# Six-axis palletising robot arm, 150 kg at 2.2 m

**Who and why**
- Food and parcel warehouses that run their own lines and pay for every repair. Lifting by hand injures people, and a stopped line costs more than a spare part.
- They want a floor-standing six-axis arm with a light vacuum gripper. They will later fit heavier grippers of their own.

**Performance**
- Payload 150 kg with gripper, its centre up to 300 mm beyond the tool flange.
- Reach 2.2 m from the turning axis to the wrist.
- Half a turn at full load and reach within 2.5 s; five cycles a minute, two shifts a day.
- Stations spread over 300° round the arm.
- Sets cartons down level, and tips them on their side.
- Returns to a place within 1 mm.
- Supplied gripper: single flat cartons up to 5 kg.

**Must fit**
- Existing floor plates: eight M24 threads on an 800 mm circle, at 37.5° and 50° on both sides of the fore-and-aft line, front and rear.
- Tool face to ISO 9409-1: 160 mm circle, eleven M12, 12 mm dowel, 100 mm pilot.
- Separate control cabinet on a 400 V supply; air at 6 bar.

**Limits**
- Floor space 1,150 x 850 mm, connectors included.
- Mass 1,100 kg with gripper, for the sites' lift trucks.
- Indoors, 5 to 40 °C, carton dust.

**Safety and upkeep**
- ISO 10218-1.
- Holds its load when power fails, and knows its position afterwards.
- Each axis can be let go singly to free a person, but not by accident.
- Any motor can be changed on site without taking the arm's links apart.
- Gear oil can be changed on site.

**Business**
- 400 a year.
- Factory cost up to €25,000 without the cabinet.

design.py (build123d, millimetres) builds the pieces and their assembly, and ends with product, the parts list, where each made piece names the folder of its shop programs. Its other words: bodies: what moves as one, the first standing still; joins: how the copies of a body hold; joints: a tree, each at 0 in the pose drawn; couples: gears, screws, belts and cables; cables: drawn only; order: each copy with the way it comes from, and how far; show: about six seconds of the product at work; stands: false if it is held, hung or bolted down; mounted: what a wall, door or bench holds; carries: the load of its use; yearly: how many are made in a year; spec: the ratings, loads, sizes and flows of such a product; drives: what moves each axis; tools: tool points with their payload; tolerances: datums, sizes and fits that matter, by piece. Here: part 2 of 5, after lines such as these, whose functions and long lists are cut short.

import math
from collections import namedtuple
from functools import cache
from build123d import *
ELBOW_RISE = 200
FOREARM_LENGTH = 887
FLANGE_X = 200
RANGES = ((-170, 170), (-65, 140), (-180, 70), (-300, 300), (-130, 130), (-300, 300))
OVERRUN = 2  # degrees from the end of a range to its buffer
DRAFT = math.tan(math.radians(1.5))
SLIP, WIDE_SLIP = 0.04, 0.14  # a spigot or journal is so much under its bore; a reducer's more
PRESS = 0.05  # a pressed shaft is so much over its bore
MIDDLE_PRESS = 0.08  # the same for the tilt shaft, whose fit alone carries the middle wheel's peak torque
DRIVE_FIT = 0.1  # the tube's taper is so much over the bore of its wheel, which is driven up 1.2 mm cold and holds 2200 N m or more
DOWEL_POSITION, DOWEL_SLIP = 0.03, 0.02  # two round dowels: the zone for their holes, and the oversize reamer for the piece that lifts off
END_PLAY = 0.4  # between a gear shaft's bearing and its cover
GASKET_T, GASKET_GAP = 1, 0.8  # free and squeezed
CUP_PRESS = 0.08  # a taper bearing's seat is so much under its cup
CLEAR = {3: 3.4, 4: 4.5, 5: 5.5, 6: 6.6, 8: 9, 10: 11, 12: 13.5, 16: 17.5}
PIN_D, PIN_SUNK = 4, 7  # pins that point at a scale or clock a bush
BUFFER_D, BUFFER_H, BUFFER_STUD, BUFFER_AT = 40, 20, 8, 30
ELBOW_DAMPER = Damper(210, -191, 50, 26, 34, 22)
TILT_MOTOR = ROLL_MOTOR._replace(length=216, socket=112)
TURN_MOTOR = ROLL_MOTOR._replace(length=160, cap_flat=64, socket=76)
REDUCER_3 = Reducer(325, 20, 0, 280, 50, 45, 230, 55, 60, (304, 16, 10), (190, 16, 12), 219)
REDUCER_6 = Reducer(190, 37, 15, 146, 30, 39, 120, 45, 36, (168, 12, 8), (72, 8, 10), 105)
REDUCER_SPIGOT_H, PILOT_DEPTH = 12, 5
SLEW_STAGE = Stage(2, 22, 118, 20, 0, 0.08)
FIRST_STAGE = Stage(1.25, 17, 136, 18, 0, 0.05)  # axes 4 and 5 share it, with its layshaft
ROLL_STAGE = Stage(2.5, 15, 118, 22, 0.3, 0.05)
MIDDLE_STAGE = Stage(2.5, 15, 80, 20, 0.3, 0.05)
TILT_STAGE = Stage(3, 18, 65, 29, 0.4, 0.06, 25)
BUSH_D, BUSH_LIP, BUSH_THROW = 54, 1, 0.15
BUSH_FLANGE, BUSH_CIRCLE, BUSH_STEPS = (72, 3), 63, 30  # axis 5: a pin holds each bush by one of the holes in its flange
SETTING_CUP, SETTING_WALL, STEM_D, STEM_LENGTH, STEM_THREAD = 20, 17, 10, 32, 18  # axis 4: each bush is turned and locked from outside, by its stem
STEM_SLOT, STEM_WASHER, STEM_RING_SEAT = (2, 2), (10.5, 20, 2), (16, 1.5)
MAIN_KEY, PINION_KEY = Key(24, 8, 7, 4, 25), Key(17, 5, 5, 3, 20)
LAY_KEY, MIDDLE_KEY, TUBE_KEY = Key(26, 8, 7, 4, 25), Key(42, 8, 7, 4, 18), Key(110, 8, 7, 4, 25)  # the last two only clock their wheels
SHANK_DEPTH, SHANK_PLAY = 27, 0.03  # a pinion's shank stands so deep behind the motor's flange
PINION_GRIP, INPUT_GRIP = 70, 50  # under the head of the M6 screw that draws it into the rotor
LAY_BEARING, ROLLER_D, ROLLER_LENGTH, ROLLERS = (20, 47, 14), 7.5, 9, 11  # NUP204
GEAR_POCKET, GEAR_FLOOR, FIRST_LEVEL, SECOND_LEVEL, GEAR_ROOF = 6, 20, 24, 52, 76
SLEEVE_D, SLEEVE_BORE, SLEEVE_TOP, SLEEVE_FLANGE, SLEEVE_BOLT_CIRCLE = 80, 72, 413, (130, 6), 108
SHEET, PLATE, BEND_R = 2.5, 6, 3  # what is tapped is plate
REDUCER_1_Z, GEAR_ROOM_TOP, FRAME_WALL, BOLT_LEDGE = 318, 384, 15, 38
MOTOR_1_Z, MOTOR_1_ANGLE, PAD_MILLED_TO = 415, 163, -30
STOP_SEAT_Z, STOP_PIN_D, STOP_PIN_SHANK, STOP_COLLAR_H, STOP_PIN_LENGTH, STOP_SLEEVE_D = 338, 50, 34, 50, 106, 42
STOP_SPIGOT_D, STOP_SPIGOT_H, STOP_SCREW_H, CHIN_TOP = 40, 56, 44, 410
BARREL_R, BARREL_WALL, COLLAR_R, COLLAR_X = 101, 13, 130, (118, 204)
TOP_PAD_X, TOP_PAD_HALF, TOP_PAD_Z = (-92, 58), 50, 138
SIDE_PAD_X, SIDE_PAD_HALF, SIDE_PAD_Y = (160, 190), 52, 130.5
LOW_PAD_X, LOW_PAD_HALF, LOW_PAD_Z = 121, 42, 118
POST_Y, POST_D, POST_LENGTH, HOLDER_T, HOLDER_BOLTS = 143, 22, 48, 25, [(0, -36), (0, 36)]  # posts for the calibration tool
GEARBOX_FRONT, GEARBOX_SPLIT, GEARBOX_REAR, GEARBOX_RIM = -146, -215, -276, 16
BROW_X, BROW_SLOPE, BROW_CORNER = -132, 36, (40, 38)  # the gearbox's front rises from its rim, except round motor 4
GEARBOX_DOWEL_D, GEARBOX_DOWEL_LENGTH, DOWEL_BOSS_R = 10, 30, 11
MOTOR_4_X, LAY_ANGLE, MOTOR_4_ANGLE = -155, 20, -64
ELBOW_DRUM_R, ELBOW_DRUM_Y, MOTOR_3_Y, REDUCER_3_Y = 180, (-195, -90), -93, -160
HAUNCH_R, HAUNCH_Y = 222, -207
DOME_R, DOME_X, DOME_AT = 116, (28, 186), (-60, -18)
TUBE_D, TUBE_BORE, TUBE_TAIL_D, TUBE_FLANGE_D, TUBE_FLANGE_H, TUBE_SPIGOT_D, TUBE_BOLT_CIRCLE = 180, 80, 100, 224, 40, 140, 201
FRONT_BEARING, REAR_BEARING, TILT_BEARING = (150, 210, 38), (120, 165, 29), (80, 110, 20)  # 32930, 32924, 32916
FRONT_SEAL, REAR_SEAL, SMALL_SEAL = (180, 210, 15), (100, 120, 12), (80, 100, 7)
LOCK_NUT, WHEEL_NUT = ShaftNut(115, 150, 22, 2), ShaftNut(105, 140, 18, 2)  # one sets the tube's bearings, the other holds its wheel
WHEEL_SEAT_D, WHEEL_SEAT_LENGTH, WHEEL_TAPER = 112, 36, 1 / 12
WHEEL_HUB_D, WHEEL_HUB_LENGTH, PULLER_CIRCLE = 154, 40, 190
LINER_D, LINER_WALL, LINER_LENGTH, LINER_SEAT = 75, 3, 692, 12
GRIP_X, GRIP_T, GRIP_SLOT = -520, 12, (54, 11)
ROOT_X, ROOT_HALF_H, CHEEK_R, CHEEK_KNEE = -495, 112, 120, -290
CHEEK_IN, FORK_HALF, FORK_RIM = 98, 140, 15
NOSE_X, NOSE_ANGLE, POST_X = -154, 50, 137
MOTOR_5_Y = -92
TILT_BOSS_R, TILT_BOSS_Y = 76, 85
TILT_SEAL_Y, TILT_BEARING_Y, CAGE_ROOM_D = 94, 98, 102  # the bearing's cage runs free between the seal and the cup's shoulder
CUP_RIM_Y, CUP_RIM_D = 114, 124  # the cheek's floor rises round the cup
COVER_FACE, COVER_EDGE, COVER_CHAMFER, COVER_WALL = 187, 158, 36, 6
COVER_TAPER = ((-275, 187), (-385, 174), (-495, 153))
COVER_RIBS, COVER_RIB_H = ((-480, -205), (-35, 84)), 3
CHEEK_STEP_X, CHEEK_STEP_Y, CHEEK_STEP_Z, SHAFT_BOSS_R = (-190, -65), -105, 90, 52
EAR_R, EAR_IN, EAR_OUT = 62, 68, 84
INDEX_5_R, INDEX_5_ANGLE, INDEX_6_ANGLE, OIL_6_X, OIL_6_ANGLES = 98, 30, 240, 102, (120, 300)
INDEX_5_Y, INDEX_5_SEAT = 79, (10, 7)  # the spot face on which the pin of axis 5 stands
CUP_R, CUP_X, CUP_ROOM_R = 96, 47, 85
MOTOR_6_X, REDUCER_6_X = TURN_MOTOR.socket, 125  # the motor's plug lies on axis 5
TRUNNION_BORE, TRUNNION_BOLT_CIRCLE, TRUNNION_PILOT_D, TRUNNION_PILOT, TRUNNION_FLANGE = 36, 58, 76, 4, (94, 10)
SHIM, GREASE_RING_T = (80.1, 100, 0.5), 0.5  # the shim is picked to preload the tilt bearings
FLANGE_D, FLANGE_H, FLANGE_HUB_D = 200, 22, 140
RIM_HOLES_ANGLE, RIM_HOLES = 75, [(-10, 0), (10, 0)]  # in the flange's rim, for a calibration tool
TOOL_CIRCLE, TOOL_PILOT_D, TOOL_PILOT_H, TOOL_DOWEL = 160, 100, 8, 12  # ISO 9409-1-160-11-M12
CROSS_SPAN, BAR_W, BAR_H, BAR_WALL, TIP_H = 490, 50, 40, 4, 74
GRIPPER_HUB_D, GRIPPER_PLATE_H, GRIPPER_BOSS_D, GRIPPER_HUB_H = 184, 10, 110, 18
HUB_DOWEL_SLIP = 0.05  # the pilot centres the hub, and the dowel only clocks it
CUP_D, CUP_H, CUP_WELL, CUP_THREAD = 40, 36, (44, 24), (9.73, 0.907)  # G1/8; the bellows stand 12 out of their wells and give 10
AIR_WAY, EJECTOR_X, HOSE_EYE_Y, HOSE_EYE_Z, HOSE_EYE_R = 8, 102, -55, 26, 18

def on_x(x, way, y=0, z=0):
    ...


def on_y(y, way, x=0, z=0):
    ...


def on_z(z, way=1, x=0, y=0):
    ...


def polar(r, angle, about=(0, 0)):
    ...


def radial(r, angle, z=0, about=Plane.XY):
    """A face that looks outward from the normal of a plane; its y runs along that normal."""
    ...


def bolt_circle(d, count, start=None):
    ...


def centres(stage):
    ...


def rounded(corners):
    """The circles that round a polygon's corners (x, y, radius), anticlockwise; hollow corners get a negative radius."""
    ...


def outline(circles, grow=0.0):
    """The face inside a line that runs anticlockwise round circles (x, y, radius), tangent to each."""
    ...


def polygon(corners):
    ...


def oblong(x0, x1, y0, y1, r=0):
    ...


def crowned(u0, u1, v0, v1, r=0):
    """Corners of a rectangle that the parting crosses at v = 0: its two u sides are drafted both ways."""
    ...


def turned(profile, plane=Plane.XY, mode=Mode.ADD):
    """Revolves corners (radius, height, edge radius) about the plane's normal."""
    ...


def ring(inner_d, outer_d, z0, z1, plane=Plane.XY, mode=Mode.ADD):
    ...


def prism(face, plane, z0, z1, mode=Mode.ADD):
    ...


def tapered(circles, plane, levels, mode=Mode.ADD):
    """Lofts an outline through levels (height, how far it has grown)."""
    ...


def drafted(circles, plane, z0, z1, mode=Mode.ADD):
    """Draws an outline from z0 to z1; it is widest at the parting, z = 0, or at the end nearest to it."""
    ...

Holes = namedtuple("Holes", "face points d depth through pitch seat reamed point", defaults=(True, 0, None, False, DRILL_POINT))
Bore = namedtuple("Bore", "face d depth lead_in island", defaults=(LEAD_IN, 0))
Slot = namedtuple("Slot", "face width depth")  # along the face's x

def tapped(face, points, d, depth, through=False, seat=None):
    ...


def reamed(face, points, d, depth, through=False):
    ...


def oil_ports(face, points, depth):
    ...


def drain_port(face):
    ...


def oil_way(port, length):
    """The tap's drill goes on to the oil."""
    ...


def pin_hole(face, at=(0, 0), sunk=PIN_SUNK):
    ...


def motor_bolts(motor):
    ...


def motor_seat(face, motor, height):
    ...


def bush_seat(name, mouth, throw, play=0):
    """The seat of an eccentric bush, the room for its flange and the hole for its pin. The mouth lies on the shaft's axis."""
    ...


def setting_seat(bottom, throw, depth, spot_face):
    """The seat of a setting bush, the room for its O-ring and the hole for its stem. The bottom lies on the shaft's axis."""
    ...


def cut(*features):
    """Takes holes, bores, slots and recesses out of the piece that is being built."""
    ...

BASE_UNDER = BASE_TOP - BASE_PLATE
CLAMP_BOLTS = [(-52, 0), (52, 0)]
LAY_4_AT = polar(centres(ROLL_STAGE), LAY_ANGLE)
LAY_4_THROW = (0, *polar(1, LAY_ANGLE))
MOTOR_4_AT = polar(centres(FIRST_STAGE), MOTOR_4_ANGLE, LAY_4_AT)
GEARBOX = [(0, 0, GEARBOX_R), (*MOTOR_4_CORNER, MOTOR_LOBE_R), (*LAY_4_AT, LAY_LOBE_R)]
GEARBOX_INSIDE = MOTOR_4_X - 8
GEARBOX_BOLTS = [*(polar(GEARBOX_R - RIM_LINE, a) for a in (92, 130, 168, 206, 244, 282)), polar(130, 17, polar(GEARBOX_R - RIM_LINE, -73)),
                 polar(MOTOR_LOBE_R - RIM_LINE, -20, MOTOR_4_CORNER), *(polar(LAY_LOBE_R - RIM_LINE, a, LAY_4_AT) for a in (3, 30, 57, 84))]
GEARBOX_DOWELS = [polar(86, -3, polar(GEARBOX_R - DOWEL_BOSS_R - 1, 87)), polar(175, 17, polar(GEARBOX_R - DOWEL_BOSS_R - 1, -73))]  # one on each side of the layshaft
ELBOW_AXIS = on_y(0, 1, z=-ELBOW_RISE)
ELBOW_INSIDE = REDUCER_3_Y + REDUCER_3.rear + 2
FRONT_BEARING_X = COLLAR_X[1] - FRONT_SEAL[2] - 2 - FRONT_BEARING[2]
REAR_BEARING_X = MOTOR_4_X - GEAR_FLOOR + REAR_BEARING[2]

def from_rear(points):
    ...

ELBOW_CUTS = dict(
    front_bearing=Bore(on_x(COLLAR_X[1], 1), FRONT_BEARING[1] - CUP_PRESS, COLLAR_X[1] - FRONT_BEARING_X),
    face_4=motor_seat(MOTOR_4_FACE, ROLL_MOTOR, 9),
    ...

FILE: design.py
@cache
def elbow_skin(stock=0):
    back, face = ELBOW_DRUM_Y
    with BuildPart() as gearbox:
        prism(outline(GEARBOX), Plane.YZ, GEARBOX_SPLIT - stock, GEARBOX_FRONT + 5)
        prism(polygon(crowned(GEARBOX_REAR, GEARBOX_FRONT, -300, 300)), Plane.XY, -300, 300, Mode.INTERSECT)
    with BuildPart() as brow:
        y, z = BROW_CORNER
        tapered(GEARBOX[::2], Plane.YZ, [(GEARBOX_FRONT - 8, -1), (BROW_X + 1, -BROW_SLOPE)])
        prism(polygon(crowned(GEARBOX_REAR, BROW_X, -300, 300)), Plane.XY, -300, 300, Mode.INTERSECT)
        prism(polygon([(y, z), (y + 300, z + 300 * DRAFT), (y + 300, -300), (y, -300)]), Plane.YZ, GEARBOX_REAR, 0, Mode.SUBTRACT)
    with BuildPart() as haunch:  # ties the drum to the collar; its two ends stop axis 3
        turned([(ELBOW_DRUM_R - 10, HAUNCH_Y, 3), (HAUNCH_R, HAUNCH_Y, 14), (HAUNCH_R + 34, -150, 70), (HAUNCH_R + 52, -60), (ELBOW_DRUM_R - 14, -60)], ELBOW_AXIS.rotated((0, 180, 0)))
        for side, limit in zip((-1, 1), RANGES[2]):
            swung = Pos(0, 0, -ELBOW_RISE) * Rot(0, -limit - side * OVERRUN, 0)
            split(bisect_by=Plane(swung * on_x(side * (ELBOW_DAMPER.seat + ELBOW_DAMPER.height), side, HAUNCH_Y).location * Rot(0, 1.5, 0)), keep=Keep.TOP)
        before_collar = rounded([(COLLAR_X[1] - 14, -COLLAR_R, 20), (300, -ELBOW_RISE, 5), (300, 100, 5), (COLLAR_X[1] - 14, 100, 5)])
        tapered(before_collar, Plane.XZ, [(0, 0), (220, 220 * DRAFT)], Mode.SUBTRACT)
    with BuildPart() as housing:
        turned([(0, GEARBOX_FRONT - 12), (BARREL_R + 13, GEARBOX_FRONT - 12), (BARREL_R + 13, -122, 3), (BARREL_R + 5, -118), (BARREL_R + 5, -100), (BARREL_R, -66), (BARREL_R, COLLAR_X[0] - 24, 30),
                (COLLAR_R, COLLAR_X[0] + 14, 60), (COLLAR_R, COLLAR_X[1] - 12), (COLLAR_R - 8, COLLAR_X[1] - 10), (COLLAR_R - 8, COLLAR_X[1] + stock), (0, COLLAR_X[1] + stock)],
               Plane((0, 0, 0), x_dir=(0, 0, 1), z_dir=(1, 0, 0)))
        add(gearbox.part)
        add(brow.part)
        drafted(oblong(*TOP_PAD_X, 70, TOP_PAD_Z, 4), Plane.XZ, -TOP_PAD_HALF, TOP_PAD_HALF)
        drafted(oblong(*SIDE_PAD_X, -SIDE_PAD_HALF, SIDE_PAD_HALF, 4), Plane.XZ, -SIDE_PAD_Y, -BARREL_R)
        drafted(oblong(TOP_PAD_X[1] - 10, LOW_PAD_X, 75, LOW_PAD_Z, 4), Plane.XZ, -LOW_PAD_HALF, LOW_PAD_HALF)
        drafted(oblong(SIDE_PAD_X[0] - 10, SIDE_PAD_X[1] + 3, -16, 16, 4), Plane.XZ, COLLAR_R - 12, POST_Y + 14)  # ear for the right post
        turned([(0, back), (ELBOW_DRUM_R - 2, back, 4), (ELBOW_DRUM_R + 1, face, 24), (0, face)], ELBOW_AXIS)
        add(haunch.part)
        turned([(0, DOME_X[0]), (DOME_R, DOME_X[0], 78), (DOME_R, DOME_X[1], 70), (0, DOME_X[1])], on_x(0, 1, *DOME_AT))
        for x in (-128, 128):  # gussets beside motor 3
            loft([on_y(face - 8, -1) * outline(oblong(x - 15, x + 15, -ELBOW_RISE - 30, -50, 6)), on_y(0, -1) * outline(oblong(x - 18, x + 18, -132, -50, 6))], ruled=True)
    return housing.part


@cache
def barrel_room():
    """The room round the tube, as cast."""
    rear, middle, front = REAR_BEARING[1] / 2 - 5, BARREL_R - BARREL_WALL, FRONT_BEARING[1] / 2 - 6
    with BuildPart() as room:
        turned([(0, GEARBOX_SPLIT), (rear, GEARBOX_SPLIT), (rear, REAR_BEARING_X + 14), (middle, REAR_BEARING_X + 30), (middle, COLLAR_X[0] - 4), (front, FRONT_BEARING_X - 14),
                (front, COLLAR_X[1] + 60), (0, COLLAR_X[1] + 60)], Plane.YZ)
    return room.part


@cache
def gearbox_room():
    floor = MOTOR_4_X - GEAR_FLOOR
    with BuildPart() as room:
        tapered(GEARBOX, Plane.YZ, [(GEARBOX_SPLIT - 20, 20 * DRAFT - GEARBOX_RIM), (GEARBOX_INSIDE, (GEARBOX_SPLIT - GEARBOX_INSIDE) * DRAFT - GEARBOX_RIM)])
        seats = [(0, 0, REAR_BEARING[1] / 2 + 16), (*MOTOR_4_AT, 100), (*LAY_4_AT, 42)]  # one raised floor for both bearings and the motor
        prism(outline(seats), Plane.YZ, floor, GEARBOX_FRONT, Mode.SUBTRACT)
        for at in GEARBOX_DOWELS:
            ring(0, 2 * DOWEL_BOSS_R, GEARBOX_SPLIT - 20, GEARBOX_FRONT, on_x(0, 1, *at), Mode.SUBTRACT)
    return room.part


@cache
def elbow_room():
    """The pocket of reducer 3 as cast; its wall is machined, and its floor behind the reducer's case."""
    r = REDUCER_3.body_d / 2 - 3
    with BuildPart() as room:
        turned([(0, REDUCER_3_Y - 8), (r, REDUCER_3_Y - 8), (r, ELBOW_INSIDE - 3), (r - 13, ELBOW_INSIDE - 3), (r - 15, ELBOW_INSIDE), (0, ELBOW_INSIDE)], ELBOW_AXIS)
    return room.part


@cache
def haunch_room():
    """The inside of the dome and the haunch; it opens into the barrel"""
    wall = BARREL_WALL
    with BuildPart() as room:
        turned([(ELBOW_DRUM_R, HAUNCH_Y + wall, 5), (HAUNCH_R - 8, HAUNCH_Y + wall, 8), (HAUNCH_R + 21, -146, 60), (HAUNCH_R + 36, -60 - wall, 8), (ELBOW_DRUM_R, -60 - wall, 5)], ELBOW_AXIS.rotated((0, 180, 0)))
        side_view = [(150, 18 - ELBOW_RISE), (240, 18 - ELBOW_RISE), (COLLAR_X[1] - 32, -COLLAR_R - 10, 20), (COLLAR_X[1] - 32, -38), (100, -38)]
        prism(polygon(side_view), Plane.XZ, 0, 250, Mode.INTERSECT)
        turned([(0, DOME_X[0] + wall), (DOME_R - wall, DOME_X[0] + wall, 78 - wall), (DOME_R - wall, DOME_X[1] - wall, 70 - wall), (0, DOME_X[1] - wall)], on_x(0, 1, *DOME_AT))
        ring(0, 2 * ELBOW_DRUM_R + 6, HAUNCH_Y, ELBOW_DRUM_Y[1], ELBOW_AXIS.rotated((0, 180, 0)), Mode.SUBTRACT)
        turned([(0, FRONT_BEARING_X - 16), (COLLAR_R - 6, FRONT_BEARING_X - 16, 16), (COLLAR_R - 6, 300), (0, 300)], Plane.YZ, Mode.SUBTRACT)
    return room.part


def make_elbow_housing():
    with BuildPart() as housing:
        add(elbow_skin())
        for room in (barrel_room(), gearbox_room(), elbow_room(), haunch_room()):
            add(room, mode=Mode.SUBTRACT)
        cut(*ELBOW_CUTS.values())
    return housing.part


# The cover carries the layshaft, so it lies metal to metal: twelve screws hold 16 kN by friction, against 9.3 kN at peak torque.
SEAL_BOSS_H, BUSH_BOSS_X, COVER_BUSH_X = 16, MOTOR_4_X - GEAR_ROOF - 2, MOTOR_4_X - GEAR_ROOF - END_PLAY - SETTING_CUP
COVER_DOWEL_HOLE = (GEARBOX_DOWEL_D + DOWEL_SLIP, GEARBOX_DOWEL_LENGTH / 2 + 1)
GEAR_COVER_CUTS = dict(
    **setting_seat(on_x(COVER_BUSH_X, 1, *LAY_4_AT), LAY_4_THROW, BUSH_BOSS_X - COVER_BUSH_X, 8),
    dowel=reamed(on_x(GEARBOX_SPLIT, 1), GEARBOX_DOWELS[:1], *COVER_DOWEL_HOLE),
    slot=Slot(Plane((GEARBOX_SPLIT, *GEARBOX_DOWELS[1]), x_dir=Vector(0, *GEARBOX_DOWELS[1]) - Vector(0, *GEARBOX_DOWELS[0]), z_dir=(1, 0, 0)), *COVER_DOWEL_HOLE),
    seal=Bore(on_x(GEARBOX_REAR, -1), REAR_SEAL[1], REAR_SEAL[2] + 1),
    tail=Bore(on_x(GEARBOX_REAR, -1), TUBE_TAIL_D + 8, SEAL_BOSS_H, 0),
    bolts=Holes(on_x(GEARBOX_SPLIT - 8, -1), from_rear(GEARBOX_BOLTS), CLEAR[6], 8, seat=(11, 45)),
    clamp=tapped(on_x(GEARBOX_REAR, -1, z=-105), CLAMP_BOLTS, 6, 12, True),
)
BUSH_BOSS_R, SCREW_BOSS_R, CHEEK_BOSS_R = 42, 11, 9.5  # inside the covers


@cache
def gear_cover_casting(stock=0):
    knee, chamfer_in, wall = GEARBOX_REAR + 24, 24, 12
    with BuildPart() as room:
        tapered(GEARBOX, Plane.YZ, [(GEARBOX_SPLIT + 10, 10 * DRAFT - GEARBOX_RIM), (knee + 2, -GEARBOX_RIM - 1), (GEARBOX_REAR + wall, -chamfer_in - 3)])
        turned([(0, GEARBOX_REAR), (74, GEARBOX_REAR), (70, GEARBOX_REAR + SEAL_BOSS_H), (0, GEARBOX_REAR + SEAL_BOSS_H)], Plane.YZ, Mode.SUBTRACT)
        turned([(0, GEARBOX_REAR), (BUSH_BOSS_R + (BUSH_BOSS_X - GEARBOX_REAR) * 2 * DRAFT, GEARBOX_REAR), (BUSH_BOSS_R, BUSH_BOSS_X), (0, BUSH_BOSS_X)], on_x(0, 1, *LAY_4_AT), Mode.SUBTRACT)
        for at in GEARBOX_BOLTS + GEARBOX_DOWELS:  # walls round the counterbores and the dowels
            ring(0, 2 * SCREW_BOSS_R, GEARBOX_REAR, GEARBOX_SPLIT + 12, on_x(0, 1, *at), Mode.SUBTRACT)
    with BuildPart() as cover:
        tapered(GEARBOX, Plane.YZ, [(GEARBOX_SPLIT + stock, stock * DRAFT), (knee, (knee - GEARBOX_SPLIT) * DRAFT), (GEARBOX_REAR, -chamfer_in)])
        add(room.part, mode=Mode.SUBTRACT)
    return cover.part


def make_gear_cover():
    with BuildPart() as cover:
        add(gear_cover_casting())
        cut(*GEAR_COVER_CUTS.values())
    return cover.part


# ======== Wrist fork and its covers

TILT_SHAFT_X = -centres(TILT_STAGE)
LAY_5_X = TILT_SHAFT_X - centres(MIDDLE_STAGE)
MOTOR_5_X = LAY_5_X - centres(FIRST_STAGE)
MOTOR_5_FACE = on_y(MOTOR_5_Y, 1, MOTOR_5_X)
THROW_5 = (-1, 0, 0)
CHEEK_FLOOR = GEAR_FLOOR - MOTOR_5_Y
CHEEK_TAIL_R = 40
CHEEK = [(0, 0, CHEEK_R), (CHEEK_KNEE, CHEEK_R - 100, 100), (ROOT_X + CHEEK_TAIL_R, ROOT_HALF_H - CHEEK_TAIL_R, CHEEK_TAIL_R),
         (ROOT_X + CHEEK_TAIL_R, CHEEK_TAIL_R - ROOT_HALF_H, CHEEK_TAIL_R), (CHEEK_KNEE, 100 - CHEEK_R, 100)]
CHEEK_LINE = CHEEK_R - FORK_RIM / 2 - 0.5
CHEEK_BOLTS = [(x, side * z) for side in (1, -1) for x, z in (polar(CHEEK_LINE, 35), (-25, CHEEK_LINE), (-155, CHEEK_LINE), (-285, CHEEK_LINE), (-445, CHEEK_LINE - 8), (ROOT_X + 8, 55))]
CHEEK_DOWELS = [(-90, CHEEK_LINE), (-90, -CHEEK_LINE)]
WRIST_BOLTS = bolt_circle(TUBE_BOLT_CIRCLE, 12)
ROOT_BORE, HOSE_HOLE_AT = 100, (66, -60)


def nose_face(side):
    """One slope of the wedge between the cheeks; x runs up it from the tip."""
    return Plane((NOSE_X, 0, 0), x_dir=(-polar(1, NOSE_ANGLE)[0], 0, side * polar(1, NOSE_ANGLE)[1]), z_dir=(polar(1, NOSE_ANGLE)[1], 0, side * polar(1, NOSE_ANGLE)[0]))


def cheek_cuts(name, side):
    return {
        f"{name}_bearing": Bore(on_y(side * CUP_RIM_Y, side), TILT_BEARING[1] - CUP_PRESS, CUP_RIM_Y - TILT_BEARING_Y, 1),
        f"{name}_cage": Bore(on_y(side * TILT_BEARING_Y, side), CAGE_ROOM_D, TILT_BEARING_Y - TILT_SEAL_Y, 0),
        f"{name}_seal": Bore(on_y(side * TILT_SEAL_Y, side), SMALL_SEAL[1], TILT_SEAL_Y - TILT_BOSS_Y + 1, 0.5),
        f"{name}_cover": tapped(on_y(side * FORK_HALF, side), CHEEK_BOLTS, 6, 14),
    }


FORK_CUTS = dict(
    **cheek_cuts("gear", -1),
    **cheek_cuts("cable", 1),
    dowels=reamed(on_y(-FORK_HALF, -1), CHEEK_DOWELS, 6, 8),
    **bush_seat("lay", on_y(-CHEEK_FLOOR, -1, LAY_5_X), THROW_5),
    **bush_seat("shaft", on_y(-CHEEK_FLOOR, -1, TILT_SHAFT_X), THROW_5),
    pilot_5=Bore(MOTOR_5_FACE, TILT_MOTOR.spigot, GEAR_FLOOR),
    motor_5=tapped(on_y(-CHEEK_FLOOR, -1, MOTOR_5_X), motor_bolts(TILT_MOTOR), 8, GEAR_FLOOR, True),
    face_5=motor_seat(MOTOR_5_FACE, TILT_MOTOR, 3),
    pilot=Bore(on_x(ROOT_X, -1), TUBE_SPIGOT_D, PILOT_DEPTH + 1),
    drains=Holes(on_x(NOSE_X, 1), [(y, 0) for y in (-36, -12, 12, 36)], 8, 40),
    tube=tapped(on_x(ROOT_X, -1), WRIST_BOLTS, 10, 23),
    dowel=reamed(on_x(ROOT_X, -1), [(TUBE_BOLT_CIRCLE / 2, 0)], 8, 10),
    upper_buffer=tapped(nose_face(1), [(BUFFER_AT, 0)], BUFFER_STUD, 12),
    hose=Holes(nose_face(-1), [HOSE_HOLE_AT], 22, 24),
    lower_buffer=tapped(nose_face(-1), [(BUFFER_AT, 0)], BUFFER_STUD, 12),
)


@cache
def fork_skin(stock=0):
    rise = (CHEEK_R - ROOT_HALF_H) / (CHEEK_KNEE - ROOT_X - CHEEK_TAIL_R)
    tail = ROOT_HALF_H - rise * (CHEEK_TAIL_R + stock) + 1
    side_view = [*CHEEK[:2], (ROOT_X - stock, tail, 0), (ROOT_X - stock, -tail, 0), CHEEK[-1]]
    with BuildPart() as gap:  # where the tilt housing swings
        back, high = polar(200, 180 - NOSE_ANGLE, (NOSE_X, 0))
        prism(polygon([(NOSE_X, 0, 8), (back, -high), (200, -high), (200, high), (back, high)]), Plane.XZ, -FORK_HALF, FORK_HALF)
        prism(polygon([(side * (CHEEK_IN + abs(z) * DRAFT), side * z) for side in (1, -1) for z in (-140, 0, 140)]), Plane.YZ, ROOT_X, 300, Mode.INTERSECT)
        for side, x, r, y in ((1, 0, TILT_BOSS_R, TILT_BOSS_Y), (-1, 0, TILT_BOSS_R, TILT_BOSS_Y), (-1, TILT_SHAFT_X, SHAFT_BOSS_R, CHEEK_IN - 9)):
            turned([(0, y - 1), (6, y - 1), (r - 3, y + 2, 3), (r + 2, CHEEK_IN + 8), (0, CHEEK_IN + 8)], on_y(0, side, x), Mode.SUBTRACT)
    with BuildPart() as fork:
        prism(outline(side_view), Plane.XZ, -FORK_HALF - stock, FORK_HALF + stock)
        add(gap.part, mode=Mode.SUBTRACT)
        for side in (1, -1):  # the gear cheek's inner face steps back above and below the gears
            tapered(oblong(*CHEEK_STEP_X, CHEEK_STEP_Y, 0, 4), Plane.XY, [(side * CHEEK_STEP_Z, 0), (side * (CHEEK_STEP_Z + 40), 40 * DRAFT)], Mode.SUBTRACT)
        turned([(0, CHEEK_R - 12), (12, CHEEK_R - 12), (12, CHEEK_R + 5), (10, CHEEK_R + 7), (10, POST_X, 4), (0, POST_X)], on_x(0, 1, -CHEEK_IN - 13))  # calibration post
    return fork.part


@cache
def cheek_room(side):
    with BuildPart() as room:
        tapered(CHEEK, on_y(0, side), [(CHEEK_FLOOR, -FORK_RIM - 2.5), (CHEEK_FLOOR + 2, (CHEEK_FLOOR + 2 - FORK_HALF) * DRAFT - FORK_RIM), (FORK_HALF + 20, 20 * DRAFT - FORK_RIM)])
        turned([(0, CHEEK_FLOOR), (CUP_RIM_D / 2 + 1, CHEEK_FLOOR), (CUP_RIM_D / 2, CUP_RIM_Y), (0, CUP_RIM_Y)], on_y(0, side), Mode.SUBTRACT)
    return room.part


@cache
def root_room():
    """The room for motor 5; it opens into the cable cheek."""
    high, tip = ROOT_HALF_H - FORK_RIM - 4, NOSE_X - 26
    knee = tip - high / math.tan(math.radians(NOSE_ANGLE))
    shape = rounded([(tip, 0, 14), (knee, high, 20), (ROOT_X + 33, high, 30), (ROOT_X + 33, -high, 30), (knee, -high, 20)])
    with BuildPart() as room:
        tapered(shape, on_y(0, 1), [(MOTOR_5_Y + 3, -9), (MOTOR_5_Y + 8, -4), (FORK_HALF, 0)])
        ring(0, ROOT_BORE, ROOT_X - 20, ROOT_X + 50, Plane.YZ)
    return room.part


def make_wrist_fork():
    with BuildPart() as fork:
        add(fork_skin())
        for room in (cheek_room(-1), cheek_room(1), root_room()):
            add(room, mode=Mode.SUBTRACT)
        cut(*FORK_CUTS.values())
    return fork.part


# The covers are drawn lying flat: z is the distance from the wrist's middle plane.
# The gear cheek's cover carries two shafts, so it lies metal to metal; the cable cheek's lies on a gasket.
GEAR_CHEEK_FOOT, COVER_FOOT = FORK_HALF, FORK_HALF + GASKET_GAP
COVER_SCREWS = Holes(on_z(FORK_HALF + 8), CHEEK_BOLTS, CLEAR[6], 8, seat=(11, 30))
GEAR_CHEEK_CUTS = dict(
    **bush_seat("lay", on_z(GEAR_ROOF - MOTOR_5_Y, -1, LAY_5_X), THROW_5, END_PLAY),
    **bush_seat("shaft", on_z(GEAR_ROOF - MOTOR_5_Y, -1, TILT_SHAFT_X), THROW_5, END_PLAY),
    dowels=reamed(on_z(GEAR_CHEEK_FOOT, -1), CHEEK_DOWELS, 6 + DOWEL_SLIP, 9),
    oil=oil_ports(on_z(COVER_FACE - 1), [(10, 50), (10, -50)], 13),
)


def cover_profile(drop):
    """The cover's height along its length, less drop."""
    (x0, z0), (x1, z1), (x2, z2) = COVER_TAPER
    return polygon([(200, 100), (200, z0 - drop), (x0, z0 - drop, 300), (x1, z1 - drop, 300), (2 * x2 - x1, 2 * z2 - z1 - drop), (2 * x2 - x1, 100)])


@cache
def cheek_cover_casting(geared, stock=0):
    foot = GEAR_CHEEK_FOOT if geared else COVER_FOOT
    with BuildPart() as room:
        tapered(CHEEK, Plane.XY, [(FORK_HALF - 10, -FORK_RIM), (COVER_EDGE + 6, -FORK_RIM - 0.6), (COVER_FACE - COVER_WALL + 1, -COVER_CHAMFER - 2)])
        prism(cover_profile(COVER_WALL), Plane.XZ, -200, 200, Mode.INTERSECT)
        if geared:
            bosses = [(x, 0, BUSH_BOSS_R + 1, GEAR_ROOF - MOTOR_5_Y) for x in (LAY_5_X, TILT_SHAFT_X)]
            for x, y, r, z in bosses + [(x, y, 16, COVER_FACE - 14) for x, y in GEAR_CHEEK_CUTS["oil"].points]:
                turned([(0, z), (r + (z - COVER_FACE) * 2 * DRAFT, z), (r, COVER_FACE), (0, COVER_FACE)], on_z(0, 1, x, y), Mode.SUBTRACT)
        for x, y in CHEEK_BOLTS:  # walls round the counterbores
            ring(0, 2 * CHEEK_BOSS_R, FORK_HALF - 12, COVER_FACE, on_z(0, 1, x, y), Mode.SUBTRACT)
    with BuildPart() as ribs:
        for x0, x1 in COVER_RIBS:
            drafted(oblong(x0, x1, -5, 5, 3), Plane.XY, FORK_HALF + 5, COVER_FACE + 10)
        prism(cover_profile(-COVER_RIB_H), Plane.XZ, -200, 200, Mode.INTERSECT)
    with BuildPart() as cover:
        tapered(CHEEK, Plane.XY, [(foot - stock, stock * DRAFT), (COVER_EDGE, (foot - COVER_EDGE) * DRAFT), (COVER_FACE + 1, -COVER_CHAMFER)])
        prism(cover_profile(0), Plane.XZ, -200, 200, Mode.INTERSECT)
        add(ribs.part)
        add(room.part, mode=Mode.SUBTRACT)
    return cover.part


def make_gear_cheek_cover():
    with BuildPart() as cover:
        add(cheek_cover_casting(True))
        cut(COVER_SCREWS, *GEAR_CHEEK_CUTS.values())
    return cover.part


def make_cable_cheek_cover():
    with BuildPart() as cover:
        add(cheek_cover_casting(False))
        cut(COVER_SCREWS)
    return cover.part

def make_cheek_gasket():
    with BuildPart() as sheet:
        prism(outline(CHEEK, -0.5), Plane.XY, 0, GASKET_T)
        prism(outline(CHEEK, -FORK_RIM), Plane.XY, 0, GASKET_T, Mode.SUBTRACT)
        cut(Holes(on_z(GASKET_T), CHEEK_BOLTS + CHEEK_DOWELS, CLEAR[6], GASKET_T))
    return sheet.part


# ======== Tilt housing

MOTOR_6_FACE, REDUCER_6_FACE = on_x(MOTOR_6_X, -1), on_x(REDUCER_6_X, 1)
TRUNNION_BOLTS = bolt_circle(TRUNNION_BOLT_CIRCLE, 9, 0)[1:]  # the ninth place takes the dowel
TRUNNION_DOWEL, TRUNNION_DOWEL_D = [(TRUNNION_BOLT_CIRCLE / 2, 0)], 10
FLANGE_POINTER_BOLTS = [(0, 92), (0, 112)]
TILT_WALL_X = REDUCER_6_X - REDUCER_6.rear - 2


def ear_cuts(name, side):
    floor, wall = on_y(side * (EAR_OUT - TRUNNION_PILOT), side), EAR_OUT - TRUNNION_PILOT - EAR_IN
    return {
        f"{name}_pilot": Bore(on_y(side * EAR_OUT, side), TRUNNION_PILOT_D, TRUNNION_PILOT, 0.4),
        f"{name}_bolts": tapped(floor, TRUNNION_BOLTS, 12, wall, True),
        f"{name}_dowel": reamed(floor, TRUNNION_DOWEL, TRUNNION_DOWEL_D, 8),
    }


TILT_CUTS = dict(
    **ear_cuts("gear", -1),
    **ear_cuts("cable", 1),
    way=Bore(on_y(EAR_OUT - TRUNNION_PILOT, 1), TRUNNION_BORE, EAR_OUT - TRUNNION_PILOT - EAR_IN),
    seat_6=Bore(REDUCER_6_FACE, REDUCER_6.body_d, REDUCER_6_X - TILT_WALL_X),
    bolts_6=tapped(REDUCER_6_FACE, bolt_circle(*REDUCER_6.case_bolts[:2]), 8, 16),
    pilot_6=Bore(MOTOR_6_FACE, TURN_MOTOR.spigot, TILT_WALL_X - MOTOR_6_X, 1),
    face_6=motor_seat(MOTOR_6_FACE, TURN_MOTOR, 3),
    motor_6=tapped(MOTOR_6_FACE, motor_bolts(TURN_MOTOR), 8, 10),
    fill=drain_port(radial(CUP_R, OIL_6_ANGLES[0], OIL_6_X, Plane.YZ)),
    drain=drain_port(radial(CUP_R, OIL_6_ANGLES[1], OIL_6_X, Plane.YZ)),
    index_5=pin_hole(on_y(INDEX_5_Y, 1, *polar(INDEX_5_R, INDEX_5_ANGLE)))._replace(seat=INDEX_5_SEAT),
    pointer=tapped(radial(CUP_R, INDEX_6_ANGLE, about=Plane.YZ), FLANGE_POINTER_BOLTS, 4, 8),
)
TILT_CUTS.update({f"{port}_way": oil_way(TILT_CUTS[port], CUP_R - REDUCER_6.body_d / 2 + 1) for port in ("fill", "drain")})


@cache
def tilt_skin(stock=0):
    with BuildPart() as housing:
        turned([(0, CUP_X), (CUP_R, CUP_X, 8), (CUP_R, REDUCER_6_X + stock), (0, REDUCER_6_X + stock)], Plane.YZ)
        prism(outline([(0, 0, EAR_R), (CUP_X + 40, 0, 34)]), Plane.XZ, -EAR_OUT, EAR_OUT)
        for side in (1, -1):  # room for the fork's bosses
            turned([(0, EAR_OUT - 1), (30, EAR_OUT - 1), (TILT_BOSS_R + 4, EAR_OUT - 3, 4), (TILT_BOSS_R + 10, CUP_R + 5), (0, CUP_R + 5)], on_y(0, side), Mode.SUBTRACT)
        ring(0, TILT_BEARING[0] + 12, -EAR_OUT - stock, EAR_OUT + stock, Plane.XZ)
    return housing.part


@cache
def tilt_room():
    with BuildPart() as room:
        turned([(0, -100), (CUP_ROOM_R + 14, -100), (CUP_ROOM_R + 10, CUP_X - 14), (CUP_ROOM_R + 1, CUP_X), (CUP_ROOM_R, MOTOR_6_X - 3), (0, MOTOR_6_X - 3)], Plane.YZ)
        prism(outline(oblong(-EAR_IN, EAR_IN, -150, 150)), Plane.YZ, -150, 150, Mode.INTERSECT)
    return room.part


def make_tilt_housing():
    with BuildPart() as housing:
        add(tilt_skin())
        add(tilt_room(), mode=Mode.SUBTRACT)
        cut(*TILT_CUTS.values())
    return housing.part


# ======== Gears and shafts. z is the level in the train, from the motor's seat; keys lie toward +x.

KEY_HEADROOM = 0.3
PINION_KEY_Z, LAY_KEY_Z, MIDDLE_KEY_Z = -10, 36, SECOND_LEVEL + MIDDLE_STAGE.width / 2
SLEW_LEVEL = MOTOR_1_Z - GEAR_ROOM_TOP + 5
CENTRE_WHEEL_BORE, CENTRE_WHEEL_WEB = 100, (SLEW_LEVEL + 5, SLEW_LEVEL + 13)
CENTRE_WHEEL_BOLTS = Holes(on_z(CENTRE_WHEEL_WEB[0], -1), bolt_circle(118, 8), CLEAR[8], CENTRE_WHEEL_WEB[1] - CENTRE_WHEEL_WEB[0])
TRUNNION_D, TRUNNION_FOOT, TRUNNION_NECK = TILT_BEARING[0] - SLIP / 2, EAR_OUT - TRUNNION_PILOT, TILT_BEARING_Y + TILT_BEARING[2]
TILT_WHEEL_WEB = TRUNNION_NECK + TRUNNION_FLANGE[1]
TRUNNION_SPIGOT = (TRUNNION_PILOT_D - SLIP / 2, EAR_OUT + 0.5)
JOURNAL = LAY_BEARING[0] + 0.01  # k6
Teeth = namedtuple("Teeth", "module count z0 z1 shift thinning pressure_angle")


def pinion_teeth(stage, z0, z1):
    return Teeth(stage.module, stage.pinion, z0, z1, stage.shift, stage.thinning, stage.pressure_angle)


def wheel_teeth(stage, z0):
    return Teeth(stage.module, stage.wheel, z0, z0 + stage.width, -stage.shift, stage.thinning, stage.pressure_angle)


TEETH = dict(
    slew_pinion=pinion_teeth(SLEW_STAGE, SLEW_LEVEL - 1, SLEW_LEVEL + SLEW_STAGE.width + 1),
    centre_wheel=wheel_teeth(SLEW_STAGE, SLEW_LEVEL),
    motor_pinion=pinion_teeth(FIRST_STAGE, FIRST_LEVEL - 1, FIRST_LEVEL + FIRST_STAGE.width + 1),
    first_wheel=wheel_teeth(FIRST_STAGE, FIRST_LEVEL),
    layshaft=pinion_teeth(ROLL_STAGE, SECOND_LEVEL - 1, GEAR_ROOF - 1),
    tube_wheel=wheel_teeth(ROLL_STAGE, SECOND_LEVEL),
    middle_wheel=wheel_teeth(MIDDLE_STAGE, SECOND_LEVEL),
    tilt_shaft=pinion_teeth(TILT_STAGE, GEAR_FLOOR + 1, SECOND_LEVEL),
    tilt_wheel=wheel_teeth(TILT_STAGE, CUP_RIM_Y),
)


def tip_d(name):
    teeth = TEETH[name]
    return teeth.module * (teeth.count + 2 + 2 * teeth.shift)


def toothed(name):
    """The step of a blank that carries the teeth."""
    return tip_d(name), TEETH[name].z1


# A turned blank: it starts at z, and has steps (diameter, up to z) outside and inside.
Blank = namedtuple("Blank", "z outside inside", defaults=((),))
EDGE = 0.5
TUBE_FRONT = FOREARM_LENGTH + ROOT_X
HUB_START = GEAR_FLOOR + LOCK_NUT.height + 2
HUB_END, HUB_TAPER_LENGTH = HUB_START + WHEEL_HUB_LENGTH, WHEEL_HUB_LENGTH - 1
LOCK_NUT_X, WHEEL_SEAT_X, WHEEL_NUT_X = (MOTOR_4_X - level for level in (GEAR_FLOOR, HUB_START, HUB_END))
REAR_JOURNAL_X = LOCK_NUT_X + 2 * LOCK_NUT.pitch
TUBE_KEY_X = WHEEL_SEAT_X - WHEEL_SEAT_LENGTH / 2
OUTPUT_6_X = REDUCER_6_X + REDUCER_6.output_z
SLEEVE_Z = BASE_UNDER - 3
BLANKS = dict(
    slew_pinion=Blank(-SHANK_DEPTH, [(MAIN_KEY.shaft - SHANK_PLAY, TEETH["slew_pinion"].z0), toothed("slew_pinion")]),
    motor_pinion=Blank(-SHANK_DEPTH, [(PINION_KEY.shaft - SHANK_PLAY, TEETH["motor_pinion"].z0), toothed("motor_pinion")]),
    layshaft=Blank(GEAR_POCKET + 1, [(JOURNAL, GEAR_FLOOR), (LAY_KEY.shaft + PRESS, SECOND_LEVEL - 1), toothed("layshaft"), (LAY_KEY.shaft, GEAR_ROOF), (JOURNAL, GEAR_ROOF + LAY_BEARING[2] - 1)]),
    tilt_shaft=Blank(GEAR_POCKET + 1, [(JOURNAL, GEAR_FLOOR), (LAY_KEY.shaft, GEAR_FLOOR + 1), toothed("tilt_shaft"), (MIDDLE_KEY.shaft + MIDDLE_PRESS, GEAR_ROOF - 2), (LAY_KEY.shaft, GEAR_ROOF),
                                       (JOURNAL, GEAR_ROOF + LAY_BEARING[2] - 1)]),
    centre_wheel=Blank(SLEW_LEVEL, [toothed("centre_wheel")], [(206, CENTRE_WHEEL_WEB[0]), (CENTRE_WHEEL_BORE, CENTRE_WHEEL_WEB[1]), (206, TEETH["centre_wheel"].z1)]),
    first_wheel=Blank(FIRST_LEVEL, [toothed("first_wheel"), (50, SECOND_LEVEL - 1)], [(LAY_KEY.shaft, SECOND_LEVEL - 1)]),
    middle_wheel=Blank(SECOND_LEVEL, [toothed("middle_wheel")], [(MIDDLE_KEY.shaft, TEETH["middle_wheel"].z1)]),
    tube_wheel=Blank(HUB_START, [(WHEEL_HUB_D, SECOND_LEVEL), toothed("tube_wheel"), (WHEEL_HUB_D, HUB_END)], [(WHEEL_SEAT_D - HUB_TAPER_LENGTH * WHEEL_TAPER, HUB_END)]),
    tilt_wheel=Blank(TRUNNION_FOOT, [TRUNNION_SPIGOT, (TRUNNION_D, CUP_RIM_Y), toothed("tilt_wheel")], [(0, TILT_WHEEL_WEB), (160, TEETH["tilt_wheel"].z1)]),
    cable_trunnion=Blank(TRUNNION_FOOT, [TRUNNION_SPIGOT, (TRUNNION_D, TRUNNION_NECK + GREASE_RING_T + SHIM[2]), (TRUNNION_FLANGE[0], TRUNNION_NECK + TRUNNION_FLANGE[1])],
                         [(TRUNNION_BORE, TRUNNION_NECK + TRUNNION_FLANGE[1])]),
    arm_tube=Blank(GEARBOX_REAR - 3, [(TUBE_TAIL_D, WHEEL_NUT_X - WHEEL_NUT.height - 2), (WHEEL_NUT.thread, WHEEL_SEAT_X - WHEEL_SEAT_LENGTH),
                                      (WHEEL_SEAT_D + DRIVE_FIT, WHEEL_SEAT_X), (LOCK_NUT.thread, REAR_JOURNAL_X),
                                      (REAR_BEARING[0] - SLIP / 2, REAR_BEARING_X + 6), (REAR_BEARING[0] + 4, FRONT_BEARING_X - 10),
                                      (FRONT_BEARING[0] + PRESS, FRONT_BEARING_X + FRONT_BEARING[2]), (TUBE_D, TUBE_FRONT - TUBE_FLANGE_H), (TUBE_FLANGE_D, TUBE_FRONT),
                                      (TUBE_SPIGOT_D - 2 * SLIP, TUBE_FRONT + PILOT_DEPTH)]),
    cable_sleeve=Blank(SLEEVE_Z - SLEEVE_FLANGE[1], [(SLEEVE_FLANGE[0], SLEEVE_Z), (SLEEVE_D - SLIP, SLEEVE_TOP)], [(SLEEVE_BORE, SLEEVE_TOP)]),
    stop_pin=Blank(-STOP_SPIGOT_H, [(STOP_SPIGOT_D - WIDE_SLIP, 0), (STOP_PIN_D - 2, STOP_COLLAR_H), (STOP_PIN_SHANK, STOP_PIN_LENGTH)]),
    eccentric_bush=Blank(-LAY_BEARING[2] - BUSH_LIP, [(BUSH_D - SLIP / 2, -BUSH_FLANGE[1]), (BUSH_FLANGE[0], 0)], [(LAY_BEARING[1] - 8, 0)]),
    setting_bush=Blank(-STEM_LENGTH, [(STEM_D, 0), (BUSH_D - SLIP / 2, SETTING_CUP)], [(0, SETTING_CUP - LAY_BEARING[2] - BUSH_LIP), (LAY_BEARING[1] - 5, SETTING_CUP)]),
    calibration_post=Blank(0, [(POST_D, POST_LENGTH - 12), (POST_D - 5, POST_LENGTH)]),
    tool_flange=Blank(OUTPUT_6_X - 4, [(FLANGE_HUB_D, FLANGE_X - FLANGE_H), (FLANGE_D, FLANGE_X)], [(REDUCER_6.output_d, OUTPUT_6_X), (30, FLANGE_X - TOOL_PILOT_H), (TOOL_PILOT_D, FLANGE_X)]),
    gripper_hub=Blank(2 - TOOL_PILOT_H, [(TOOL_PILOT_D - SLIP, 0), (GRIPPER_HUB_D, GRIPPER_PLATE_H), (GRIPPER_BOSS_D, GRIPPER_HUB_H)]),
)
# Where a shaft enters a lip seal it has a cone, as DIN 3760 asks: its z, and how far under the radius it starts
SEAL_CONE_ANGLE = 25
TRUNNION_CONE = {TRUNNION_SPIGOT[1]: (TILT_BEARING[0] - TRUNNION_PILOT_D) / 2}
SEAL_CONES = dict(tilt_wheel=TRUNNION_CONE, cable_trunnion=TRUNNION_CONE, cable_sleeve={SLEEVE_TOP: 2.25},
                  arm_tube={BLANKS["arm_tube"].z: 3, FRONT_BEARING_X + FRONT_BEARING[2]: 2.25, REAR_JOURNAL_X: 0.5})  # the last leads into the rear bearing
# Taper seats, by blank and side: where each starts, and its length
TAPERS = {("arm_tube", 1): {WHEEL_SEAT_X - WHEEL_SEAT_LENGTH: WHEEL_SEAT_LENGTH}, ("tube_wheel", -1): {HUB_START: HUB_TAPER_LENGTH}}


def contour(z, steps, side, name=None):
    """Corners (radius, z) of a stepped outside (side 1) or bore (side -1), with a chamfer on each exposed edge and the cones of the blank named."""
    corners = []
    cones = {at: (drop, drop / math.tan(math.radians(SEAL_CONE_ANGLE))) for at, drop in SEAL_CONES.get(name, {}).items() if side > 0}
    cones |= {at: (length * WHEEL_TAPER / 2, length) for at, length in TAPERS.get((name, side), {}).items()}
    for k, (d, end) in enumerate(steps):
        for at, inward in ((z, 1), (end, -1)):
            exposed = d > 0 and end - z > 3 * EDGE and (not 0 <= k - inward < len(steps) or side * (d - steps[k - inward][0]) > 3 * EDGE)
            drop, length = cones.get(at, (EDGE, EDGE))
            edge = [(d / 2 - side * drop, at), (d / 2, at + inward * length)][::inward] if exposed else [(d / 2, at)]
            corners += [corner for corner in edge if not corners or math.dist(corner, corners[-1]) > 1e-6]
        z = end
    return corners


def turn_blank(name):
    z, outside, inside = BLANKS[name]
    turned(contour(z, outside, 1, name) + contour(z, inside or [(0, outside[-1][1])], -1, name)[::-1])


def cut_teeth(name):
    """Cuts the gaps between involute teeth; one tooth stands on +x."""
    m, count, z0, z1, shift, thinning, angle = TEETH[name]
    pitch = m * count / 2
    base, root, beyond = pitch * math.cos(math.radians(angle)), pitch + (shift - 1.25) * m, pitch + (shift + 1.1) * m

    def involute(r):
        pressure = math.acos(min(base / r, 1))
        return math.tan(pressure) - pressure

    def flank(r, tooth, side):
        half = (m * (math.pi / 2 + 2 * shift * math.tan(math.radians(angle))) - thinning) / (2 * pitch) + involute(pitch) - involute(r)
        return polar(r, 360 * tooth / count + side * math.degrees(half))

    start, edges = max(base, root), []
    radii = [start + (beyond - start) * share for share in (0, 0.12, 0.35, 0.65, 1)]
    for k in range(count):
        for side in (-1, 1):
            edges.append(Edge.make_spline([Vector(flank(r, k, side)) for r in radii]))
            if start > root:
                edges.append(Edge.make_line(flank(root, k, side), flank(start, k, side)))
        edges += [Edge.make_line(flank(beyond, k, -1), flank(beyond, k, 1)), Edge.make_line(flank(root, k, 1), flank(root, k + 1, -1))]
    prism(Face(Wire.make_circle(beyond + m), [Wire(edges)]), Plane.XY, z0, z1, Mode.SUBTRACT)


def key_floor(key, z):
    return Plane((key.shaft / 2 - key.sunk, 0, z), x_dir=(0, 0, 1), z_dir=(1, 0, 0))


def key_outline(key):
    reach = (key.length - key.width) / 2
    return outline([(-reach, 0, key.width / 2), (reach, 0, key.width / 2)])


def key_top(key):
    return key.shaft / 2 - key.sunk + key.height + KEY_HEADROOM


def shaft_keyway(key, z):
    prism(key_outline(key), key_floor(key, z), 0, key.height, Mode.SUBTRACT)


def hub_keyway(key, z0, z1):
    prism(outline(oblong(0, key_top(key), -key.width / 2, key.width / 2)), Plane.XY, z0, z1, Mode.SUBTRACT)


def centre_hole(foot, grip, top):
    """For the screw that holds a shank in its rotor; counterbored where the piece is longer than the grip."""
    return Holes(on_z(foot + grip), [(0, 0)], CLEAR[6], grip, seat=(11, top - foot - grip) if top > foot + grip else None)


def pinion_hole(name):
    return centre_hole(-SHANK_DEPTH, PINION_GRIP, TEETH[name].z1)


def pinion(name, key, key_z, *holes):
    with BuildPart() as shaft:
        turn_blank(name)
        cut(*holes)
        shaft_keyway(key, key_z)
        cut_teeth(name)
    return shaft.part


def keyed_wheel(name, key, *holes):
    with BuildPart() as wheel:
        turn_blank(name)
        cut(*holes)
        hub_keyway(key, BLANKS[name].z, BLANKS[name].inside[-1][1])
        cut_teeth(name)
    return wheel.part


def turned_piece(name, *holes):
    with BuildPart() as piece:
        turn_blank(name)
        cut(*holes)
        if name in TEETH:
            cut_teeth(name)
    return piece.part


def trunnion_holes(top):
    return Holes(on_z(top), TRUNNION_BOLTS, CLEAR[12], top - TRUNNION_FOOT), reamed(on_z(TRUNNION_FOOT, -1), TRUNNION_DOWEL, TRUNNION_DOWEL_D, 9)


def make_slew_pinion():
    return pinion("slew_pinion", MAIN_KEY, PINION_KEY_Z, pinion_hole("slew_pinion"))


def make_motor_pinion():
    return pinion("motor_pinion", PINION_KEY, PINION_KEY_Z, pinion_hole("motor_pinion"))


def make_layshaft():
    return pinion("layshaft", LAY_KEY, LAY_KEY_Z)


def make_tilt_shaft():
    return pinion("tilt_shaft", MIDDLE_KEY, MIDDLE_KEY_Z)


def make_first_wheel():
    return keyed_wheel("first_wheel", LAY_KEY)


def make_middle_wheel():
    return keyed_wheel("middle_wheel", MIDDLE_KEY)


PULLER_HOLES = tapped(on_z(TEETH["tube_wheel"].z1), bolt_circle(PULLER_CIRCLE, 3), 10, ROLL_STAGE.width, True)


def make_tube_wheel():
    return keyed_wheel("tube_wheel", TUBE_KEY, PULLER_HOLES)


def make_centre_wheel():
    return turned_piece("centre_wheel", CENTRE_WHEEL_BOLTS)


# The rim reaches over the bearing: a groove down to the cone's shoulder, with the trunnion's grinding relief, and deeper beside the cage
TILT_WHEEL_GROOVES = (Bore(on_z(CUP_RIM_Y, -1), CUP_RIM_D + 8, TRUNNION_NECK - CUP_RIM_Y, 0, TILT_BEARING[0] - 0.8),
                      Bore(on_z(TRUNNION_NECK, -1), CUP_RIM_D + 8, 1, 0, TRUNNION_FLANGE[0]))


def make_tilt_wheel():
    return turned_piece("tilt_wheel", *TILT_WHEEL_GROOVES, *trunnion_holes(TILT_WHEEL_WEB))


def make_cable_trunnion():
    return turned_piece("cable_trunnion", *trunnion_holes(TRUNNION_NECK + TRUNNION_FLANGE[1]))


BUSH_CUTS = dict(
    bearing=Bore(on_z(0, 1, BUSH_THROW), *LAY_BEARING[1:], 0.5),
    steps=Holes(on_z(0), bolt_circle(BUSH_CIRCLE, BUSH_STEPS, 0), PIN_D + 0.2, BUSH_FLANGE[1]),
)


def make_eccentric_bush():
    return turned_piece("eccentric_bush", *BUSH_CUTS.values())


SETTING_BORE = Bore(on_z(SETTING_CUP, 1, BUSH_THROW), *LAY_BEARING[1:], 0.5)


def make_setting_bush():
    """The slot in its stem lies along the throw."""
    with BuildPart() as bush:
        turn_blank("setting_bush")
        cut(SETTING_BORE)
        with BuildSketch(on_z(-STEM_LENGTH)):
            Rectangle(2 * STEM_D, STEM_SLOT[0])
        extrude(amount=STEM_SLOT[1], mode=Mode.SUBTRACT)
    return bush.part


# ======== Tube, sleeve, stop pin, calibration posts and tool flange

TUBE_CUTS = dict(
    bolts=Holes(on_z(TUBE_FRONT), WRIST_BOLTS, CLEAR[10], TUBE_FLANGE_H),
    dowel=reamed(on_z(TUBE_FRONT), [(TUBE_BOLT_CIRCLE / 2, 0)], 8, 11),
    index_4=pin_hole(radial(TUBE_D / 2, -90, COLLAR_X[1] + 6)),
)
SLEEVE_BOLTS = Holes(on_z(SLEEVE_Z - SLEEVE_FLANGE[1], -1), bolt_circle(SLEEVE_BOLT_CIRCLE, 4), CLEAR[6], SLEEVE_FLANGE[1])
STOP_PIN_BOLT = tapped(on_y(STOP_SPIGOT_D / 2, 1, z=-STOP_SCREW_H), [(0, 0)], 8, 19)
POST_BOLT = Holes(on_z(POST_LENGTH), [(0, 0)], CLEAR[8], POST_LENGTH)
HOLDER_WIDTH = SIDE_PAD_X[1] - SIDE_PAD_X[0]
HOLDER_CUTS = dict(
    bolts=Holes(on_z(HOLDER_T), HOLDER_BOLTS, CLEAR[8], HOLDER_T),
    post=tapped(on_x(HOLDER_WIDTH / 2, 1, z=POST_Y - SIDE_PAD_Y), [(0, 0)], 8, 14),
)
TOOL_BOLTS = bolt_circle(TOOL_CIRCLE, 12, 0)
FLANGE_WEB = 11
FLANGE_CUTS = dict(
    reducer=Holes(on_z(OUTPUT_6_X + FLANGE_WEB), bolt_circle(*REDUCER_6.output_bolts[:2]), CLEAR[10], FLANGE_WEB, seat=(17.5, FLANGE_X - TOOL_PILOT_H - OUTPUT_6_X - FLANGE_WEB)),
    tool=tapped(on_z(FLANGE_X), TOOL_BOLTS[1:], 12, FLANGE_H, True),
    dowel=reamed(on_z(FLANGE_X), TOOL_BOLTS[:1], TOOL_DOWEL, 12),
    clocking=reamed(on_z(OUTPUT_6_X, -1), [(REDUCER_6.output_bolts[0] / 2, 0)], 8, 9),
    rim=tapped(radial(FLANGE_D / 2, RIM_HOLES_ANGLE, FLANGE_X - FLANGE_H / 2), RIM_HOLES, 6, 9),
)


@cache
def tube_room():
    """The tube's cored bore."""
    rear, shoulder = BLANKS["arm_tube"].z - 20, FRONT_BEARING_X + FRONT_BEARING[2]
    with BuildPart() as room:
        turned([(0, rear), (TUBE_BORE / 2, rear), (TUBE_BORE / 2, REAR_BEARING_X - 20), (49, REAR_BEARING_X + 20), (49, FRONT_BEARING_X), (TUBE_D / 2 - 11, shoulder + 30),
                (TUBE_D / 2 - 11, TUBE_FRONT - 36), (TUBE_SPIGOT_D / 2 - 10, TUBE_FRONT - 12), (TUBE_SPIGOT_D / 2 - 10, TUBE_FRONT + 25), (0, TUBE_FRONT + 25)])
    return room.part


def make_arm_tube():
    with BuildPart() as tube:
        turn_blank("arm_tube")
        add(tube_room(), mode=Mode.SUBTRACT)
        shaft_keyway(TUBE_KEY, TUBE_KEY_X)
        cut(*TUBE_CUTS.values())
    return tube.part


def make_cable_sleeve():
    return turned_piece("cable_sleeve", SLEEVE_BOLTS)


def make_stop_pin():
    return turned_piece("stop_pin", STOP_PIN_BOLT)


def make_calibration_post():
    return turned_piece("calibration_post", POST_BOLT)


def make_post_holder():
    with BuildPart() as holder:
        Box(HOLDER_WIDTH, 2 * SIDE_PAD_HALF, HOLDER_T, align=(Align.CENTER, Align.CENTER, Align.MIN))
        cut(*HOLDER_CUTS.values())
    return holder.part


def make_tube_liner():
    """It keeps the twisting harness off the tube's cored bore."""
    with BuildPart() as liner:
        ring(LINER_D - 2 * LINER_WALL, LINER_D, -LINER_LENGTH / 2, LINER_LENGTH / 2, Plane.YZ)
    return liner.part


def make_harness_grip():
    """A slit rubber disc. It is laid round the wrapped harness and pushed into the liner, so that no twist reaches the wrist's plugs."""
    with BuildPart() as grip:
        with BuildSketch():
            Circle(LINER_D / 2 - LINER_WALL + 0.6)
            RectangleRounded(*GRIP_SLOT, 3, mode=Mode.SUBTRACT)
            Rectangle(LINER_D, 1, align=(Align.MIN, Align.CENTER), mode=Mode.SUBTRACT)
        extrude(amount=GRIP_T)
    return grip.part


def make_tool_flange():
    return turned_piece("tool_flange", *FLANGE_CUTS.values())


# ======== Gripper: z runs out of the flange. The welded bars are its vacuum manifold.

BAR_END = CROSS_SPAN / 2 - BAR_W
BAR_CORNER = 5
HUB_CUTS = dict(
    bolts=Holes(on_z(GRIPPER_PLATE_H), [p for k, p in enumerate(TOOL_BOLTS) if k % 3], CLEAR[12], GRIPPER_PLATE_H),
    dowel=reamed(on_z(GRIPPER_PLATE_H), TOOL_BOLTS[:1], TOOL_DOWEL + HUB_DOWEL_SLIP, GRIPPER_PLATE_H, True),
)
EJECTOR, EJECTOR_BOLTS = (130, 30, 26), [(-50, 0), (50, 0)]
LONG_BAR_CUTS = dict(
    left=Holes(on_y(BAR_W / 2, 1), [(0, 0)], 12, BAR_WALL),
    right=Holes(on_y(-BAR_W / 2, -1), [(0, 0)], 12, BAR_WALL),
    port=Holes(on_z(BAR_H / 2), [(-EJECTOR_X, 0)], AIR_WAY, BAR_WALL),
    ejector=tapped(on_z(BAR_H / 2, 1, -EJECTOR_X), EJECTOR_BOLTS, 4, BAR_WALL, True),
)
TIP_CUTS = dict(
    well=Bore(on_z(TIP_H), *CUP_WELL, 0.5),
    way=Holes(on_z(TIP_H - CUP_WELL[1]), [(0, 0)], AIR_WAY, TIP_H - CUP_WELL[1] - BAR_H / 2 + 5, False),
    cup=Holes(on_z(TIP_H - CUP_WELL[1]), [(0, 0)], CUP_THREAD[0], 10, False, CUP_THREAD[1]),
    inlet=Holes(on_x(-BAR_W / 2, -1, z=BAR_H / 2), [(0, 0)], AIR_WAY - 1, BAR_W / 2, False),
)


def bar(length):
    prism(outline(oblong(-BAR_W / 2, BAR_W / 2, -BAR_H / 2, BAR_H / 2, BAR_CORNER)), Plane.YZ, -length / 2, length / 2)
    prism(outline(oblong(-BAR_W / 2, BAR_W / 2, -BAR_H / 2, BAR_H / 2, BAR_CORNER), -BAR_WALL), Plane.YZ, -length / 2, length / 2, Mode.SUBTRACT)


def make_gripper_hub():
    return turned_piece("gripper_hub", *HUB_CUTS.values())


def make_long_bar():
    with BuildPart() as tube:
        bar(2 * BAR_END)
        cut(*LONG_BAR_CUTS.values())
    return tube.part


def make_short_bar():
    with BuildPart() as tube:
        bar(BAR_END - BAR_W / 2)
    return tube.part


def make_hose_eye():
    """Hose and valve lead are strapped into its grommet."""
    with BuildPart() as eye:
        prism(polygon([(-HOSE_EYE_R, -HOSE_EYE_R, 16), (HOSE_EYE_R, -HOSE_EYE_R, 16), (HOSE_EYE_R, -HOSE_EYE_Y - BAR_W / 2), (-HOSE_EYE_R, -HOSE_EYE_Y - BAR_W / 2)]), Plane.XY, 0, PLATE)
        cut(Holes(on_z(PLATE), [(0, 0)], FORK_CUTS["hose"].d, PLATE))
    return eye.part


def make_tip_block():
    with BuildPart() as block:
        Box(BAR_W, BAR_W, TIP_H, align=(Align.CENTER, Align.CENTER, Align.MIN))
        cut(*TIP_CUTS.values())
    return block.part
